Builders of 3D printers, engravers and small automation slides need a miniature linear guide: a short rail with two independent carriages. It screws to a machined bed, a table screws to the carriages, and the machine's own belt or screw moves them. The machine also limits the travel. Guides of this trade size must interchange, so the outer faces and screw patterns are fixed.

Dust, fine chips and a little oil reach the guide. Users clean it themselves, so a carriage taken off the rail must stay whole. We plan 100,000 sets a year. We are a linear-motion maker with turning, milling, grinding, presses, heat treatment, plastics and rubber moulding, and wire forming. Outside suppliers offer castings, sintered parts, extrusions, drawn bar, plating and standard hardware.

| Need | Target or limit |
|---|---|
| Rail (fixed) | 150 x 9 x 6.5 mm |
| Rail screws (fixed) | eight M3 socket screws, 20 mm pitch, 5 mm from each end, heads below the top |
| Carriage (fixed) | top 10 ±0.04 mm above the bed, 20 mm wide, 2 mm clear of the bed |
| Table screws (fixed) | four M3 a carriage, 15 mm across x 10 mm along, threaded 3 mm deep |
| Stroke with both carriages fully on the rail | at least 80 mm |
| Working load, each carriage | 500 N down, up or sideways |
| Overload, each carriage | 2,000 N down or up, no lasting harm |
| Play, up and down | at most 0.01 mm |
| Push on one carriage | at most 0.5 N empty, 10 N under working load |
| Speed | 2 m/s |
| Moving mass, each carriage | at most 20 g |
| Air temperature | 0 to 60 °C |
| Factory cost of a set | at most €9 |

# The design

## What the stroke and the push force rule out

Two carriages and 80 mm of stroke share 150 mm of rail, so each carriage may be at most (150 − 80) / 2 = 35 mm long. Under 500 N it must still move with 10 N, a friction coefficient of 0.02.

| Option | Result at the brief's limits |
|---|---|
| Plain polymer slide | at a coefficient of 0.15, 500 N needs 75 N of push: out |
| Balls in a cage that doesn't recirculate | the cage lags by half the travel, 40 mm, and leaves a 35 mm carriage: out |
| Four recirculating rows, each loaded one way | two return bores don't fit in each leg, as shown below: out |
| Two recirculating rows, each loaded both ways | chosen |

## One row a side, four contacts a ball

Each raceway is a gothic arch: two arcs of 0.86 mm radius, 0.54 of the ball's diameter, that touch the ball at 45 degrees. Two such rows carry load down, up and to either side.

The ball is 1.588 mm (1/16 inch). Thirteen sit in each loaded row, 11 of them on the straight part of the raceway. At 2,000 N each of those takes 2,000 / (22 x cos 45°) = 129 N. Hertz's formula gives about 3,950 MPa, against the 4,200 to 4,600 MPa usually allowed for balls in hardened grooves. As the balls roll, most of the time only 10 a row are on the straight part, which raises it to about 4,100 MPa. With 1 mm balls the same sum gives about 4,700 MPa.

Each contact has 0.001 mm of play, so up-and-down play is 4 x 0.001 / cos 45° = 0.006 mm. The grade of ball sets it, so bodies and rails needn't be matched by grinding.

## Return bores under the table screws

The table's threads and the returning balls compete for the same legs. An M3 hole threaded fully down to 3 mm, with a bottoming tap's lead and room under its tip, is 4.5 mm deep, and ends 5.5 mm above the bed. The leg starts at 2 mm, which leaves 3.5 mm. Two 1.8 mm bores, one above the other, need 3.6 mm before any wall, so four rows of this ball are out. Balls of 1 mm would leave room for walls, but are overstressed.

One bore, centred at 4.2 mm, leaves 0.4 mm under the screw holes. They must have flat bottoms: a drill point would reach 0.45 mm deeper and break through.

Pulled up by 2,000 N, the balls also spread the legs. The web over the rail is 2.4 mm thick and 20.2 mm long. Its bending moment is 1,000 x 3.7 + 1,000 x 2.75 = 6,450 N mm, which with the direct tension gives about 350 MPa, even if the table gives no help. The core of hardened 20MnCr5 yields at about 700 MPa, so it carries that, and the notch effect of the 0.8 mm inner corners too.

## Turning the balls round

At each end the balls turn through 180 degrees at 1.3 mm radius. The outer wall is in an end cap and the inner wall on a thin return plate, so both mould without undercuts. The track is 1.8 mm wide, 0.2 mm more than the ball. A circuit is 2 x 21.8 + π x 2.6 = 51.8 mm long, and 31 balls fill 49.2 mm of it.

A tongue on the cap reaches into the rail's groove and lifts the balls out. Two pegs on the cap, 0.04 mm oversize, pass through the plate into the body and keep the track in line.

An end holds about 280 mm³ of material. In steel, the two ends would add 3.6 g and bring a carriage to about 21 g, over the limit. Acetal keeps it at 17.5 g, slides well and costs little to mould.

At 2 m/s balls must not meet the load abruptly. The body's raceways fall away by 0.012 mm over their last 2 mm. That is 0.008 mm at the contacts, more than the estimated 0.005 mm by which 500 N squeezes a ball.

## Keeping the balls in when the carriage comes off

The body's groove wraps half of each ball, which doesn't hold it. A 0.35 mm spring wire runs along the open side of each row, 0.13 mm from the balls, and hooks round both caps. On the rail it runs in a relief slot at the bottom of the raceway and touches neither rail nor balls.

The slot costs strength: only 0.35 mm of steel is left between it and each counterbore. Quenching could crack so thin a wall, so the rail is hardened first and drilled afterwards.

## Wiping the rail within half a newton

A rubber lip follows the rail's top, sides and grooves. It is 0.25 to 0.35 mm thick and bends by 0.05 mm, for an estimated 0.1 N a seal. A carriage's two seals then take 0.2 of the 0.5 N. The end screws bear on a steel core, not on the rubber.

## Pieces and processes

The cost aim settles two rows, the rail's and the end cap's. Unalloyed shaft steel, oiled, is enough for dust and a little oil, so stainless is not paid for. The pegs are moulded on the caps, which saves eight dowels a set.

| Piece | Material | Process | What it asks |
|---|---|---|---|
| Rail | hardened shaft steel | drawn profile with hardened raceways; sawn, drilled, ground | one section all along |
| Carriage body, 2 | case-hardening steel 20MnCr5 | sawn from drawn bar, milled, drilled, tapped; raceways case-hardened; ground | raised pads, so little is ground; threads left uncarburised |
| Return plate, 4 | acetal (POM) | injection moulded | one pull along the rail |
| End cap, 4 | acetal (POM) | injection moulded | turns and pegs face the body, wire grooves face out |
| Retaining wire, 4 | stainless spring steel 301 | wire bending | generous radii |
| Seal core, 4 | steel DC01 | stamped, phosphated | webs wider than the strip is thick |
| End seal, 4 | rubber NBR | moulded onto its core | core clear of the lip |

Bought: 124 balls, and eight M1.6 x 6 pan-head screws. Each screw enters the body by 1.84 mm and is set with threadlocker at 0.03 N m. That clamps with about 0.03 / (0.2 x 0.0016) = 94 N, low enough to limit creep in the acetal; the threadlocker holds the screws as the clamp relaxes.

## Building a carriage from one end

1. Measure the raceways and choose the grade of ball. Lay the balls of both turns in each cap in grease, and push the return plate over the pegs.
2. Press the body onto one end.
3. Fill the raceways and return bores from the open end, then press on the second end.
4. Clip both wires over the caps from inside the channel.
5. Fit the seals, centre their lips on a gauge and tighten the screws.
6. Feed the rail through both carriages.

## Check against the brief

| Target | Verdict |
|---|---|
| Rail and its screws | met: 150 x 9 x 6.5 mm; eight holes at 20 mm, 5 mm from each end; a 3 mm screw head lies 0.5 mm below the top |
| Carriage faces | 10 mm high, 20 mm wide, 2 mm clear as drawn; ±0.04 mm depends on grinding, to be measured |
| Table screws | met: 15 x 10 mm, full thread down to 3 mm |
| Stroke, 80 mm | met: 150 − 2 x 30.2 = 89.6 mm |
| Working load, 500 N | to be tested for life; upward load on the thin walls beside the counterbores is to be worked out, as below, then tested; contacts are at about 2,600 MPa, and the catalogue's working load for this size is 620 N |
| Overload, 2,000 N | to be worked out, as below, then tested: pressure is within limits, but the contact patch runs just past the edge of the relief slot, and an upward pull also loads the 0.35 mm walls beside the counterbores |
| Play, 0.01 mm | 0.006 mm as drawn; it depends on grinding and on the grade of ball chosen, to be measured |
| Push, 0.5 and 10 N | to be tested; estimates are 0.3 N and, at 0.004 of the load, 2.3 N |
| Speed, 2 m/s | to be tested |
| Moving mass, 20 g | met: (93 − 58) / 2 = 17.5 g |
| 0 to 60 °C | to be tested; within the usual range of acetal and NBR |
| Staying whole off the rail | to be tested; only the wires hold the balls |
| Cost, €9 | not costed, which must be done before release; served by moulded ends with pegs, unalloyed rail steel and long-bar hardening |

I accept these weak spots:

- Nothing stops a carriage at the rail's ends.
- The seals are the only guard, so heavy chips need the machine's covers.
- There is no grease nipple; oil goes into the rail's grooves.
- Milling the body's U from bar wastes steel that a drawn U profile would save.

One stays open: the walls beside the counterbores are 0.35 mm thick. Their stress at 500 and 2,000 N upward, and the pressure at the relief slot's edge, must be worked out before release. If either is too high, the rail needs a narrower, shallower slot, and the carriage a thinner wire.

design.py (build123d, millimetres) builds the pieces and their assembly, and ends with product, the parts list, where each made piece names the folder of its shop programs. Its other words: bodies: what moves as one, the first standing still; joins: how the copies of a body hold; joints: a tree, each at 0 in the pose drawn; after: joints that move first; flexible: thin and springy; stops: copies that meet at the end of a range; order: each copy with the way it comes from, and how far; show: about six seconds of the product at work; stands: false if it is held, hung or bolted down; mounted: what a wall, door or bench holds; part_of: the larger machine; carries: the load of its use; yearly: how many are made in a year; spec: the ratings, loads, sizes and flows of such a product.

FILE: design.py
"""Miniature linear guide, size 9: one rail, two carriages on recirculating balls.

Pieces are drawn with x along the rail, y across it and z up from the rail's foot.
"""
from math import asin, cos, hypot, radians, sin, tan

from build123d import *


# Rail: standard mini rail 9, for M3 socket screws; induction hardened as a long bar, and drilled after that
RAIL_L, RAIL_W, RAIL_H = 150, 9, 6.5
RAIL_HOLES, RAIL_PITCH, RAIL_HOLE_D = 8, 20, 3.5
CBORE_D, CBORE_DEPTH, CBORE_CSK, RAIL_HOLE_CSK = 6, 3.5, 6.5, 4
RELIEF_W, RELIEF_Y = 0.7, 3.35  # slot that clears the retaining wire
MOUTH_D, RELIEF_MOUTH_D = 2.4, 1.2  # cones that lead a carriage into the ends of raceway and slot
CHAMFER = 0.3

# Ball circuits
BALL_D = 1.588  # 1/16 inch
RACE_Y, RACE_Z = 4.75, 4.2  # centre of the loaded balls
ARCH_R, CONTACT_ANGLE = 0.86, 45  # gothic arch of 0.54 ball diameters
RACE_PLAY = 0.001  # at each of a ball's four contacts, set by the grade of ball
ARCH_SHIFT = (ARCH_R - BALL_D / 2 - RACE_PLAY) * cos(radians(CONTACT_ANGLE))
TURN_R, TRACK_D = 1.3, 1.8  # turn, and bore of the unloaded track
TURN_Y, RETURN_Y = RACE_Y + TURN_R, RACE_Y + 2 * TURN_R
RACE_BALLS, RETURN_BALLS, BALL_PITCH = 13, 12, 1.6  # with three in each turn
MOUTHS = (RACE_Y, MOUTH_D), (RELIEF_Y + RELIEF_W / 2, RELIEF_MOUTH_D)  # place and size of the rail's lead-ins

# Carriage body: standard mini block 9
BODY_L, BODY_W, BODY_BOTTOM, BODY_TOP = 20.2, 20, 2, 10
MOUNT_ALONG, MOUNT_ACROSS, MOUNT_D, MOUNT_CSK = 10, 15, 3, 3.5
MOUNT_PITCH, MOUNT_DRILL, MOUNT_THREAD = 0.5, 2.5, 3  # M3, full thread 3 deep
TAP_LEAD, TAP_ROOM = 1.5, 1.5  # pitches past a full thread: a bottoming tap's lead, then room under its tip
CHANNEL_W, CHANNEL_DEPTH, CHANNEL_SLOPE, CHANNEL_R = 10, 0.9, 60, 0.8
BODY_GAP = 0.2  # round the rail, so that the raceways wrap half of each ball
CROWN, CROWN_L = 0.012, 2  # each raceway falls away at its ends, so that the balls take up load gently
LEAD_IN_D = 2  # cone at each mouth of raceway and return bore
DRILL_POINT = 140

# End screws: JCIS 10-70 type 3 pan heads, M1.6, set with liquid threadlocker; 0.03 N m keeps the acetal from creeping
SCREW_Y, SCREW_Z, HEAD_D, HEAD_H = 6.4, 7.1, 2.8, 0.85
SCREW_D, SCREW_PITCH, SCREW_L, SCREW_HOLE_D = 1.6, 0.35, 6, 1.7
SCREW_DRILL, SCREW_THREAD, SCREW_CLEAR_D = 1.25, 2.25, 1.8  # the screw enters 1.8 of the full thread
HEAD_R, CROSS_L, CROSS_W, CROSS_DEPTH, CROSS_SLOPE = 0.6, 2, 0.45, 0.75, 50

# Return plate and end cap
END_W, END_BOTTOM, END_TOP, END_CORNER = 19.4, 2.3, 9, 0.5
END_GAP, DRAFT = 0.2, 0.5
PLATE_T, CAP_T = 0.8, 2.9
NOTCH_Z, NOTCH_H, NOTCH_DEPTH = 5.5, 0.5, 0.2  # in the plate's sides
FLUTE_Z, FLUTE_H, FLUTE_L, FLUTE_DEPTH, FLUTE_R = 3.5, 0.8, 2.1, 0.3, 0.2  # in the cap's sides
GUIDE_R, GUIDE_H = 0.6, 1.6  # inner wall of a turn
SCOOP_R, SCOOP_TIP = 0.6, 1.3  # tongue in the rail's groove
KEEL_TIP = 0.7  # the scoop's keel lies on the wire in the rail's slot, and reaches under the balls
GROOVE_W, GROOVE_L, GROOVE_DEPTH = 0.45, 5.5, 1.3  # for the wire's hook
PEG_Y, PEG_Z, PEG_D, PEG_L, PEG_LEAD = 8.4, 6.4, 1.24, 2.2, 0.15  # the cap's pegs line up cap, plate and body
PEG_HOLE_D, PEG_HOLE_DEPTH, PEG_CSK = 1.2, 1.8, 1.5  # light press fits in plate and body

# Retaining wire
WIRE_D, WIRE_Y, WIRE_BEND_R = 0.35, 3.65, 1.6
HOOK_ANGLE, HOOK_TAIL = 45, 0.6
WIRE_CROSS = 2 * (TURN_Y - WIRE_Y - WIRE_BEND_R)  # straight behind the turn

# End seal and its steel core
SEAL_W, SEAL_T, SEAL_CORNER, SEAL_EDGE_R, HEAD_RECESS_D = 19.8, 1.3, 0.7, 0.25, 3
LIP_RECESS, LIP_RECESS_DEPTH = 1.2, 0.6
LIP_ROOT, LIP_TIP = 0.55, 0.2  # the lip's back, from the rail
LIP_GAP, LIP_L, LIP_R = 0.3, 0.85, 0.4  # its underside slopes down to the rail
LIP_SQUEEZE = 0.05  # the lip bends by this much, and wipes with its edge
TONGUE_T, TONGUE_BACK_R, TONGUE_GAP = 0.4, 0.7, 0.1  # wipes the raceway, and runs clear in the relief slot
CORE_T, CORE_RIM, CORE_GAP, CORE_R = 0.46, 0.65, 1.15, 0.4
EYE_R, EAR_W, EAR_H = 1.4, 2, 0.3  # more steel round each screw hole

# Depths of the body's blind threads: to the tap's tip, and of the core hole
MOUNT_TAP, SCREW_TAP = MOUNT_THREAD + TAP_LEAD * MOUNT_PITCH, SCREW_THREAD + TAP_LEAD * SCREW_PITCH
MOUNT_DEPTH, SCREW_DEPTH = MOUNT_TAP + TAP_ROOM * MOUNT_PITCH, SCREW_TAP + TAP_ROOM * SCREW_PITCH

# Places along the rail, from a carriage's middle
PLATE_X = BODY_L / 2
CAP_X = PLATE_X + PLATE_T
SEAL_X = CAP_X + CAP_T
WIRE_X = SEAL_X - WIRE_D / 2
CARRIAGE_L = 2 * (SEAL_X + SEAL_T)
LEFT_X, RIGHT_X = -29.5, 31.2  # the carriages' middles, from the rail's

ON_BASE = (Align.CENTER, Align.MIN)
STANDING, HANGING = (Align.CENTER, Align.CENTER, Align.MIN), (Align.CENTER, Align.CENTER, Align.MAX)


def both_sides(y, z):
    return Locations((y, z), (-y, z))


def raceways(way, radius=ARCH_R):
    """Both gothic arches in section; way is 1 for the body's and -1 for the rail's."""
    with BuildSketch() as arches:
        for shift, mode in ((ARCH_SHIFT, Mode.ADD), (-ARCH_SHIFT, Mode.INTERSECT)):
            with Locations((RACE_Y - way * ARCH_SHIFT, RACE_Z + shift)):
                Circle(radius, mode=mode)
        mirror(about=Plane.YZ)
    return arches.sketch


def rail_room(gap, corner=CHAMFER):
    """The opening that straddles the rail."""
    with BuildSketch() as room:
        RectangleRounded(RAIL_W + 2 * gap, RAIL_H + gap, corner, align=ON_BASE)
    return room.sketch


def relief_slots(gap=0):
    with BuildSketch() as slots, both_sides(RACE_Y, RACE_Z):
        SlotOverall(2 * (RACE_Y - RELIEF_Y - gap), RELIEF_W - 2 * gap)
    return slots.sketch


def spot(d):
    """A countersink of 90 degrees down from z = 0."""
    with BuildPart() as cone:
        Cone(0, d / 2, d / 2, align=HANGING)
    return cone.part


def rail_outline():
    with BuildSketch() as outline:
        Rectangle(RAIL_W, RAIL_H, align=ON_BASE)
        chamfer(outline.vertices(), CHAMFER)
    return outline.sketch


def make_rail():
    with BuildPart() as rail:
        with BuildSketch(Plane.YZ):
            add(rail_outline())
        extrude(amount=RAIL_L / 2, both=True)
        chamfer(rail.faces().filter_by(Axis.X).edges(), CHAMFER)
        with BuildSketch(Plane.YZ):
            add(raceways(-1))
            add(relief_slots())
        extrude(amount=RAIL_L / 2, both=True, mode=Mode.SUBTRACT)
        for y, d in MOUTHS:
            with PolarLocations(RAIL_L / 2, 2), Locations(Plane.YZ), both_sides(y, RACE_Z):
                add(spot(d), mode=Mode.SUBTRACT)
        with Locations((0, 0, RAIL_H)), GridLocations(RAIL_PITCH, 0, RAIL_HOLES, 1):
            CounterSinkHole(CBORE_D / 2, CBORE_CSK / 2, CBORE_DEPTH, 90)
            with Locations((0, 0, -CBORE_DEPTH)):
                CounterSinkHole(RAIL_HOLE_D / 2, RAIL_HOLE_CSK / 2, counter_sink_angle=DRILL_POINT)
    return rail.part


def body_outline():
    """The body's section from outside: two pads with a channel between them."""
    with BuildSketch() as outline:
        with Locations((0, BODY_BOTTOM)):
            Rectangle(BODY_W, BODY_TOP - BODY_BOTTOM, align=ON_BASE)
        chamfer(outline.vertices(), CHAMFER)
        with Locations((0, BODY_TOP)):
            Trapezoid(CHANNEL_W, CHANNEL_DEPTH, CHANNEL_SLOPE, rotation=180, align=ON_BASE, mode=Mode.SUBTRACT)
        fillet(outline.vertices().group_by(Axis.Y)[2], CHANNEL_R)
    return outline.sketch


def drill_point(d):
    return d / 2 / tan(radians(DRILL_POINT / 2))


def drilled_hole(d, depth):
    """A blind hole down from z = 0, with its drill point."""
    with BuildPart() as hole:
        with BuildSketch(Plane.XZ):
            Polygon((0, 0), (0, -depth - drill_point(d)), (d / 2, -depth), (d / 2, 0), align=None)
        revolve(axis=Axis.Z)
    return hole.part


def crowned_raceway():
    """One of the body's raceways: straight in the middle, and deeper toward each end."""
    arch = Plane.YZ * raceways(1).faces().sort_by(Axis.X)[-1]
    with BuildPart() as race:
        extrude(arch, PLATE_X - CROWN_L, dir=(1, 0, 0))
        extrude(race.faces().sort_by(Axis.X)[-1], hypot(CROWN_L, CROWN), dir=(CROWN_L, CROWN, 0))
        mirror(about=Plane.YZ)
    return race.part


def make_carriage_body():
    with BuildPart() as body:
        with BuildSketch(Plane.YZ):
            add(body_outline())
        extrude(amount=BODY_L / 2, both=True)
        chamfer(body.faces().filter_by(Axis.X).edges(), CHAMFER)
        with BuildSketch(Plane.YZ):
            add(rail_room(BODY_GAP, CHANNEL_R))
            with both_sides(RETURN_Y, RACE_Z):
                Circle(TRACK_D / 2)
        extrude(amount=BODY_L / 2, both=True, mode=Mode.SUBTRACT)
        with PolarLocations(0, 2):
            add(crowned_raceway(), mode=Mode.SUBTRACT)
        with Locations((0, 0, BODY_TOP)), GridLocations(MOUNT_ALONG, MOUNT_ACROSS, 2, 2):
            CounterSinkHole(MOUNT_D / 2, MOUNT_CSK / 2, MOUNT_TAP, 90)
            Hole(MOUNT_DRILL / 2, MOUNT_DEPTH)  # flat-bottomed, to miss the return bore
        with PolarLocations(PLATE_X, 2), Locations(Plane.YZ):
            with both_sides(SCREW_Y, SCREW_Z):
                Hole(SCREW_D / 2, SCREW_TAP)
                add(drilled_hole(SCREW_DRILL, SCREW_DEPTH), mode=Mode.SUBTRACT)
            with both_sides(PEG_Y, PEG_Z):
                add([spot(PEG_CSK), drilled_hole(PEG_HOLE_D, PEG_HOLE_DEPTH)], mode=Mode.SUBTRACT)
            with both_sides(TURN_Y, RACE_Z), GridLocations(2 * TURN_R, 0, 2, 1):
                add(spot(LEAD_IN_D), mode=Mode.SUBTRACT)
    return body.part


def end_outline():
    """The outline that plate and cap share."""
    with BuildSketch() as outline:
        with Locations((0, END_BOTTOM)):
            Rectangle(END_W, END_TOP - END_BOTTOM, align=ON_BASE)
        chamfer(outline.vertices(), END_CORNER)
    return outline.sketch


def make_return_plate():
    with BuildPart() as guide:
        with BuildSketch(Plane.YZ):
            Rectangle(GUIDE_R, GUIDE_H, align=(Align.MAX, Align.CENTER))
            with Locations((-TURN_R, 0)):
                Circle(TRACK_D / 2, mode=Mode.SUBTRACT)
        revolve(axis=Axis.Z, revolution_arc=180)
    with BuildPart() as plate:
        with BuildSketch(Plane.YZ):
            add(end_outline())
            add(rail_room(END_GAP), mode=Mode.SUBTRACT)
            with both_sides(TURN_Y, RACE_Z), GridLocations(2 * TURN_R, 0, 2, 1):
                Circle(TRACK_D / 2, mode=Mode.SUBTRACT)
            with both_sides(SCREW_Y, SCREW_Z):
                Circle(SCREW_CLEAR_D / 2, mode=Mode.SUBTRACT)
            with both_sides(PEG_Y, PEG_Z):
                Circle(PEG_HOLE_D / 2, mode=Mode.SUBTRACT)
            with both_sides(END_W / 2, NOTCH_Z):
                Rectangle(2 * NOTCH_DEPTH, NOTCH_H, mode=Mode.SUBTRACT)
        extrude(amount=PLATE_T)
        with Locations((PLATE_T, TURN_Y, RACE_Z), (PLATE_T, -TURN_Y, RACE_Z)):
            add(guide.part)
    return plate.part


def turn_room():
    """The room in which the balls turn round a guide."""
    with BuildPart() as turn:
        with BuildSketch(Plane.YZ):
            SlotCenterToCenter(2 * TURN_R, TRACK_D)
            split(bisect_by=Plane.YZ, keep=Keep.BOTTOM)
        revolve(axis=Axis.Z, revolution_arc=180)
    return turn.part


def wire_beds():
    """In plan, what the wires' hooks lie on; each bed runs on along the rail as the keel of its scoop."""
    with BuildSketch() as beds:
        with Locations((0, TURN_Y), (0, -TURN_Y)):
            RectangleRounded(2 * (CAP_T - WIRE_D), 2 * (TURN_Y - WIRE_Y) - WIRE_D, WIRE_BEND_R - WIRE_D / 2)
        split(bisect_by=Plane.YZ.offset(KEEL_TIP))
    return beds.sketch


def make_end_cap():
    with BuildPart() as cap:
        with BuildSketch(Plane.YZ):
            add(end_outline())
        extrude(amount=CAP_T)
        draft(cap.faces().filter_by(Axis.X, reverse=True), Plane.YZ, DRAFT)
        with BuildSketch(Plane.YZ):
            add(rail_room(END_GAP))
        extrude(amount=CAP_T, mode=Mode.SUBTRACT)
        # Scoops, with their backs chamfered to find the rail's grooves
        with Locations(Plane.YZ.offset(CAP_T - CHAMFER)), both_sides(RACE_Y, RACE_Z):
            Cylinder(SCOOP_R, CAP_T - CHAMFER - SCOOP_TIP, align=HANGING)
            Cone(SCOOP_R, SCOOP_R - CHAMFER, CHAMFER, align=STANDING)
        with BuildSketch(Plane.XY.offset(RACE_Z)):
            add(wire_beds())
        extrude(amount=GROOVE_W / 2, both=True)
        with Locations((0, TURN_Y, RACE_Z), (0, -TURN_Y, RACE_Z)):
            add(turn_room(), mode=Mode.SUBTRACT)
        # Wire grooves in the outer face, round the back of each turn
        with BuildSketch(Plane.XY.offset(RACE_Z)):
            with Locations((CAP_T, TURN_Y), (CAP_T, -TURN_Y)):
                Rectangle(2 * GROOVE_DEPTH, GROOVE_L)
            add(wire_beds(), mode=Mode.SUBTRACT)
        extrude(amount=GROOVE_W / 2, both=True, mode=Mode.SUBTRACT)
        with BuildSketch(Plane.YZ.offset(CAP_T)), both_sides(END_W / 2, FLUTE_Z):
            RectangleRounded(2 * FLUTE_DEPTH, FLUTE_H, FLUTE_R)
        extrude(amount=-FLUTE_L, mode=Mode.SUBTRACT)
        with Locations(Plane.YZ), both_sides(SCREW_Y, SCREW_Z):
            Hole(SCREW_CLEAR_D / 2)
        with BuildSketch(Plane.YZ), both_sides(PEG_Y, PEG_Z):
            Circle(PEG_D / 2)
        extrude(amount=-PEG_L)
        chamfer(cap.edges().group_by(Axis.X)[0], PEG_LEAD)
    return cap.part


def wire_path():
    """Half of the wire, from its middle to the tip of one hook."""
    with BuildLine() as path:
        run = Line((0, 0), (WIRE_X - WIRE_BEND_R, 0))
        bend = JernArc(run @ 1, run % 1, WIRE_BEND_R, 90)
        cross = PolarLine(bend @ 1, WIRE_CROSS, 90)
        hook = JernArc(cross @ 1, cross % 1, WIRE_BEND_R, HOOK_ANGLE)
        PolarLine(hook @ 1, HOOK_TAIL, 90 + HOOK_ANGLE)
    return path.wire()


def make_retaining_wire():
    with BuildPart() as wire:
        with BuildSketch(Plane.YZ):
            Circle(WIRE_D / 2)
        sweep(path=wire_path())
        mirror(about=Plane.YZ)
    return wire.part


def core_corners():
    """A U that stands back from the lip, with an eye round each screw."""
    inner, outer, low, high = RAIL_W / 2 + CORE_GAP, SEAL_W / 2 - CORE_RIM, END_BOTTOM + CORE_RIM, END_TOP - CORE_RIM
    eye, under = SCREW_Y - EYE_R, SCREW_Z - EYE_R
    half = [(eye, RAIL_H + CORE_GAP), (eye, under + inner - eye), (inner, under), (inner, low), (outer, low), (outer, high),
            (SCREW_Y + EAR_W / 2 + EAR_H, high), (SCREW_Y + EAR_W / 2, high + EAR_H),
            (SCREW_Y - EAR_W / 2, high + EAR_H), (SCREW_Y - EAR_W / 2 - EAR_H, high)]
    return half + [(-y, z) for y, z in reversed(half)]


def core_outline():
    with BuildSketch() as outline:
        Polygon(*core_corners(), align=None)
        fillet(outline.vertices(), CORE_R)
    return outline.sketch


def make_seal_core():
    with BuildPart() as core:
        with BuildSketch(Plane.YZ):
            add(core_outline())
        extrude(amount=CORE_T)
        with Locations(Plane.YZ), both_sides(SCREW_Y, SCREW_Z):
            Hole(SCREW_HOLE_D / 2)
    return core.part


def seal_opening():
    """Narrows toward the lip's edge."""
    with BuildPart() as opening:
        for x, gap in ((0, LIP_GAP), (SEAL_T - LIP_L, LIP_GAP), (SEAL_T, -LIP_SQUEEZE)):
            with BuildSketch(Plane.YZ.offset(x)):
                add(rail_room(gap, LIP_R))
        loft(ruled=True)
    return opening.part


def lip_recess():
    """The groove behind the lip, which leaves it free to bend."""
    with BuildPart() as recess:
        with BuildSketch(Plane.YZ.offset(SEAL_T)):
            add(rail_room(LIP_RECESS, SEAL_CORNER))
        extrude(amount=-LIP_RECESS_DEPTH)
        for x, gap in ((SEAL_T - LIP_RECESS_DEPTH, LIP_ROOT), (SEAL_T, LIP_TIP)):
            with BuildSketch(Plane.YZ.offset(x)):
                add(rail_room(gap, gap + LIP_R))
        loft(ruled=True, mode=Mode.SUBTRACT)
    return recess.part


def make_end_seal():
    with BuildPart() as seal:
        with BuildSketch(Plane.YZ), Locations((0, END_BOTTOM)):
            RectangleRounded(SEAL_W, END_TOP - END_BOTTOM, SEAL_CORNER, align=ON_BASE)
        extrude(amount=SEAL_T)
        fillet(seal.edges().group_by(Axis.X)[-1], SEAL_EDGE_R)
        add(seal_opening(), mode=Mode.SUBTRACT)
        # The lip carries a tongue into each raceway
        with Locations(Plane.YZ.offset(SEAL_T)), both_sides(RACE_Y, RACE_Z):
            Cone(TONGUE_BACK_R, BALL_D / 2 + LIP_SQUEEZE, TONGUE_T, align=HANGING)
        with BuildSketch(Plane.YZ.offset(SEAL_T)):
            add(relief_slots(TONGUE_GAP))
        extrude(amount=-TONGUE_T)
        add(lip_recess(), mode=Mode.SUBTRACT)
        with BuildSketch(Plane.YZ):
            add(core_outline())
        extrude(amount=CORE_T, mode=Mode.SUBTRACT)
        with BuildSketch(Plane.YZ.offset(CORE_T)), both_sides(SCREW_Y, SCREW_Z):
            Circle(HEAD_RECESS_D / 2)
        extrude(amount=SEAL_T, mode=Mode.SUBTRACT)
    return seal.part


def make_end_screw():
    with BuildPart() as screw:
        Cylinder(HEAD_D / 2, HEAD_H, align=STANDING)
        fillet(screw.edges().sort_by(Axis.Z)[-1], HEAD_R)
        Cylinder(SCREW_D / 2, SCREW_L, align=HANGING)
        for plane in (Plane.XZ, Plane.YZ):
            with BuildSketch(plane), Locations((0, HEAD_H)):
                Trapezoid(CROSS_L, CROSS_DEPTH, CROSS_SLOPE, rotation=180, align=ON_BASE)
            extrude(amount=CROSS_W / 2, both=True, mode=Mode.SUBTRACT)
    return screw.part


def make_ball():
    with BuildPart() as ball:
        Sphere(BALL_D / 2)
    return ball.part


def circuit():
    """Ball centres of one circuit: the loaded row, the return row and the two turns."""
    step = 2 * asin(BALL_PITCH / 2 / TURN_R)
    turn = [(CAP_X + TURN_R * cos(a), TURN_Y + TURN_R * sin(a)) for a in (-step, 0, step)]
    reach = turn[0][0]
    rows = [(reach * (2 * (i + 1) / (n + 1) - 1), y) for n, y in ((RACE_BALLS, RACE_Y), (RETURN_BALLS, RETURN_Y)) for i in range(n)]
    return [Pos(x, y, RACE_Z) for x, y in rows + turn + [(-x, y) for x, y in turn]]


POSE = Pos(0, 0, BODY_W / 2) * Rot(90, 0, 0)
CARRIAGES = [POSE * Pos(x, 0, 0) for x in (LEFT_X, RIGHT_X)]
HALVES = [carriage * Rot(0, 0, angle) for carriage in CARRIAGES for angle in (0, 180)]  # each has one end and one circuit

if __name__ == "__main__":
    body, plate, cap, wire = make_carriage_body(), make_return_plate(), make_end_cap(), make_retaining_wire()
    core, seal, screw, ball = make_seal_core(), make_end_seal(), make_end_screw(), make_ball()
    assembly = Compound(children=[
        POSE * make_rail(),  # Rail-1
        *[place * body for place in CARRIAGES],  # Carriage body
        *[half * Pos(PLATE_X, 0, 0) * plate for half in HALVES],  # Return plate
        *[half * Pos(CAP_X, 0, 0) * cap for half in HALVES],  # End cap
        *[half * Pos(0, WIRE_Y, RACE_Z) * wire for half in HALVES],  # Retaining wire
        *[half * Pos(SEAL_X, 0, 0) * core for half in HALVES],  # Seal core
        *[half * Pos(SEAL_X, 0, 0) * seal for half in HALVES],  # End seal
        *[half * Pos(SEAL_X + CORE_T, y, SCREW_Z) * Rot(0, 90, 0) * screw for half in HALVES for y in (SCREW_Y, -SCREW_Y)],  # End screw
        *[half * place * ball for half in HALVES for place in circuit()],  # Ball
    ])

BALLS = len(circuit())
ROWS = RACE_BALLS + RETURN_BALLS


def balls(half, first, last):
    return [f"Ball-{(half - 1) * BALLS + i + 1}" for i in range(first, last)]


def carriage_copies(n):
    names = [f"Carriage body-{n}"]
    for h in (2 * n - 1, 2 * n):
        names += [f"{piece}-{h}" for piece in ("Return plate", "End cap", "Retaining wire", "Seal core", "End seal")]
        names += [f"End screw-{2 * h - 1}", f"End screw-{2 * h}", *balls(h, 0, BALLS)]
    return names


def end_steps(h, other, way):
    """The balls of both turns are laid in the cap in grease, and the plate is pushed over the pegs to shut them in."""
    inside = {"from": [-way, 0, 0], "travel": 8}
    near, far = balls(h, ROWS, ROWS + 3), balls(other, ROWS + 3, BALLS)
    return [{"put": [f"End cap-{h}"], **inside}, {"put": [near[1], far[1]], **inside},
            {"put": near[::2] + far[::2], **inside}, {"put": [f"Return plate-{h}"], **inside}]


def carriage_steps(n):
    """The body is pressed onto the pegs of one end, the rows are filled in grease, and the other end is pressed on.

    The wires then spring over the caps. The seals cover their hooks, and are screwed down centred on a gauge.
    """
    a, b = 2 * n - 1, 2 * n
    above = {"from": [1, 0, 0], "travel": CARRIAGE_L}
    steps = [*end_steps(b, a, -1), {"put": [f"Carriage body-{n}"], **above}]
    steps += [{"put": [name], **above} for name in balls(a, 0, ROWS) + balls(b, 0, ROWS)[::-1]]
    steps += [{"group": f"end {a}", "steps": end_steps(a, b, 1)}, {"put": [f"@end {a}"], **above}]
    for h, way in ((a, 1), (b, -1)):
        steps.append({"put": [f"Retaining wire-{h}"], "path": [[0, 0, -5 * way], [0, 8, 0]]})
    for h, way in ((a, 1), (b, -1)):
        end = {"from": [way, 0, 0], "travel": 8}
        steps += [{"group": f"seal {h}", "steps": [{"put": [f"Seal core-{h}"]}, {"put": [f"End seal-{h}"], **end}]},
                  {"put": [f"@seal {h}"], **end}, {"put": [f"End screw-{2 * h - 1}", f"End screw-{2 * h}"], **end}]
    return steps


END_X = (RAIL_L - CARRIAGE_L) / 2  # a carriage flush with the rail's end
STROKE = RAIL_L - 2 * CARRIAGE_L
LEFT_END, RIGHT_END = -END_X - LEFT_X, END_X - RIGHT_X
WORKING_LOAD, STATIC_LOAD = 620, 2550
SLIDE = {"type": "slide", "on": "rail", "axis": [1, 0, 0], "comes_out": True}

product = {
    "name": "Miniature linear guide, size 9, with two carriages",
    "yearly": 100000,
    "pieces": {
        "Rail": {"folder": "rail", "material": "hardened shaft steel", "finish": "#e4e5e7 steel"},
        "Carriage body": {"folder": "carriage_body", "material": "case-hardening steel 20MnCr5", "finish": "#d5d7d9 steel"},
        "Return plate": {"folder": "return_plate", "material": "acetal (POM)", "finish": "#3fb89a plastic"},
        "End cap": {"folder": "end_cap", "material": "acetal (POM)", "finish": "#3fb89a plastic"},
        "Retaining wire": {"folder": "retaining_wire", "material": "stainless spring steel 301", "finish": "stainless steel", "flexible": True},
        "Seal core": {"folder": "seal_core", "material": "steel DC01", "finish": "phosphated steel"},
        "End seal": {"folder": "end_seal", "material": "rubber NBR", "finish": "#dc3c36 rubber"},
        "End screw": {"bought": "cross-recess pan head precision screw M1.6x6", "material": "steel", "finish": "nickel",
                      "threads": [{"male": True, "d": SCREW_D, "pitch": SCREW_PITCH, "from": [0, 0, 0], "to": [0, 0, -SCREW_L]}]},
        "Ball": {"bought": f"BALL {BALL_D}"},  # graded to suit each carriage, and laid in grease
    },
    "bodies": {"rail": ["Rail-1"], "left carriage": carriage_copies(1), "right carriage": carriage_copies(2)},
    "joins": [*[[f"End seal-{h}", f"Seal core-{h}", "overmould"] for h in range(1, 5)],
              *[[f"End cap-{h}", seat, "press"] for h in range(1, 5) for seat in (f"Return plate-{h}", f"Carriage body-{(h + 1) // 2}")],
              *[[f"Retaining wire-{h}", f"End cap-{c}", "snap"] for pair in ((1, 2), (3, 4)) for h in pair for c in pair]],
    "joints": [
        {"name": "left", "moves": "left carriage", "at": [LEFT_X, -RACE_Z, BODY_W / 2], **SLIDE,
         "range": [LEFT_END - CARRIAGE_L, LEFT_END + STROKE], "after": {"right": RIGHT_END}},
        {"name": "right", "moves": "right carriage", "at": [RIGHT_X, -RACE_Z, BODY_W / 2], **SLIDE,
         "range": [RIGHT_END - STROKE, RIGHT_END + CARRIAGE_L], "after": {"left": LEFT_END}},
    ],
    "stops": [{"joint": "left", "at": LEFT_END + STROKE, "between": ["End seal-1", "End seal-4"]},
              {"joint": "right", "at": RIGHT_END - STROKE, "between": ["End seal-4", "End seal-1"]}],
    # Each carriage is built by itself; then the rail is fed through both
    "order": [*carriage_steps(1), *carriage_steps(2), {"put": ["Rail-1"], "from": [1, 0, 0], "travel": RAIL_L}],
    "show": [{"move": {"left": LEFT_END, "right": RIGHT_END}, "seconds": 1},
             {"move": {"left": LEFT_END + STROKE - 1}, "seconds": 1.5},
             {"move": {"left": LEFT_END, "right": RIGHT_END - STROKE + 1}, "seconds": 2},
             {"move": {"left": 0, "right": 0}, "seconds": 1.5}],
    "carries": [{"on": [f"Carriage body-{n}"], "newtons": WORKING_LOAD, "way": [0, 1, 0]} for n in (1, 2)],
    "stands": False,
    "mounted": ["Rail-1"],
    "part_of": "linear axis of a small machine",
    "spec": {"size": [RAIL_L, BODY_TOP, BODY_W], "grams": 93,
             "loads": [{"on": f"Carriage body-{n}", "newtons": STATIC_LOAD, "way": [0, way, 0], "at": [x, -BODY_TOP, BODY_W / 2]}
                       for n, x, way in ((1, LEFT_X, 1), (2, RIGHT_X, -1))],  # onto the rail, and away from it
             "mates": [["Rail-1", "mini rail 9"], ["Rail-1", "mini rail 9 foot"],
                       *[[f"Carriage body-{n}", face] for n in (1, 2) for face in ("mini block 9", "mini block 9 top")]]},
}
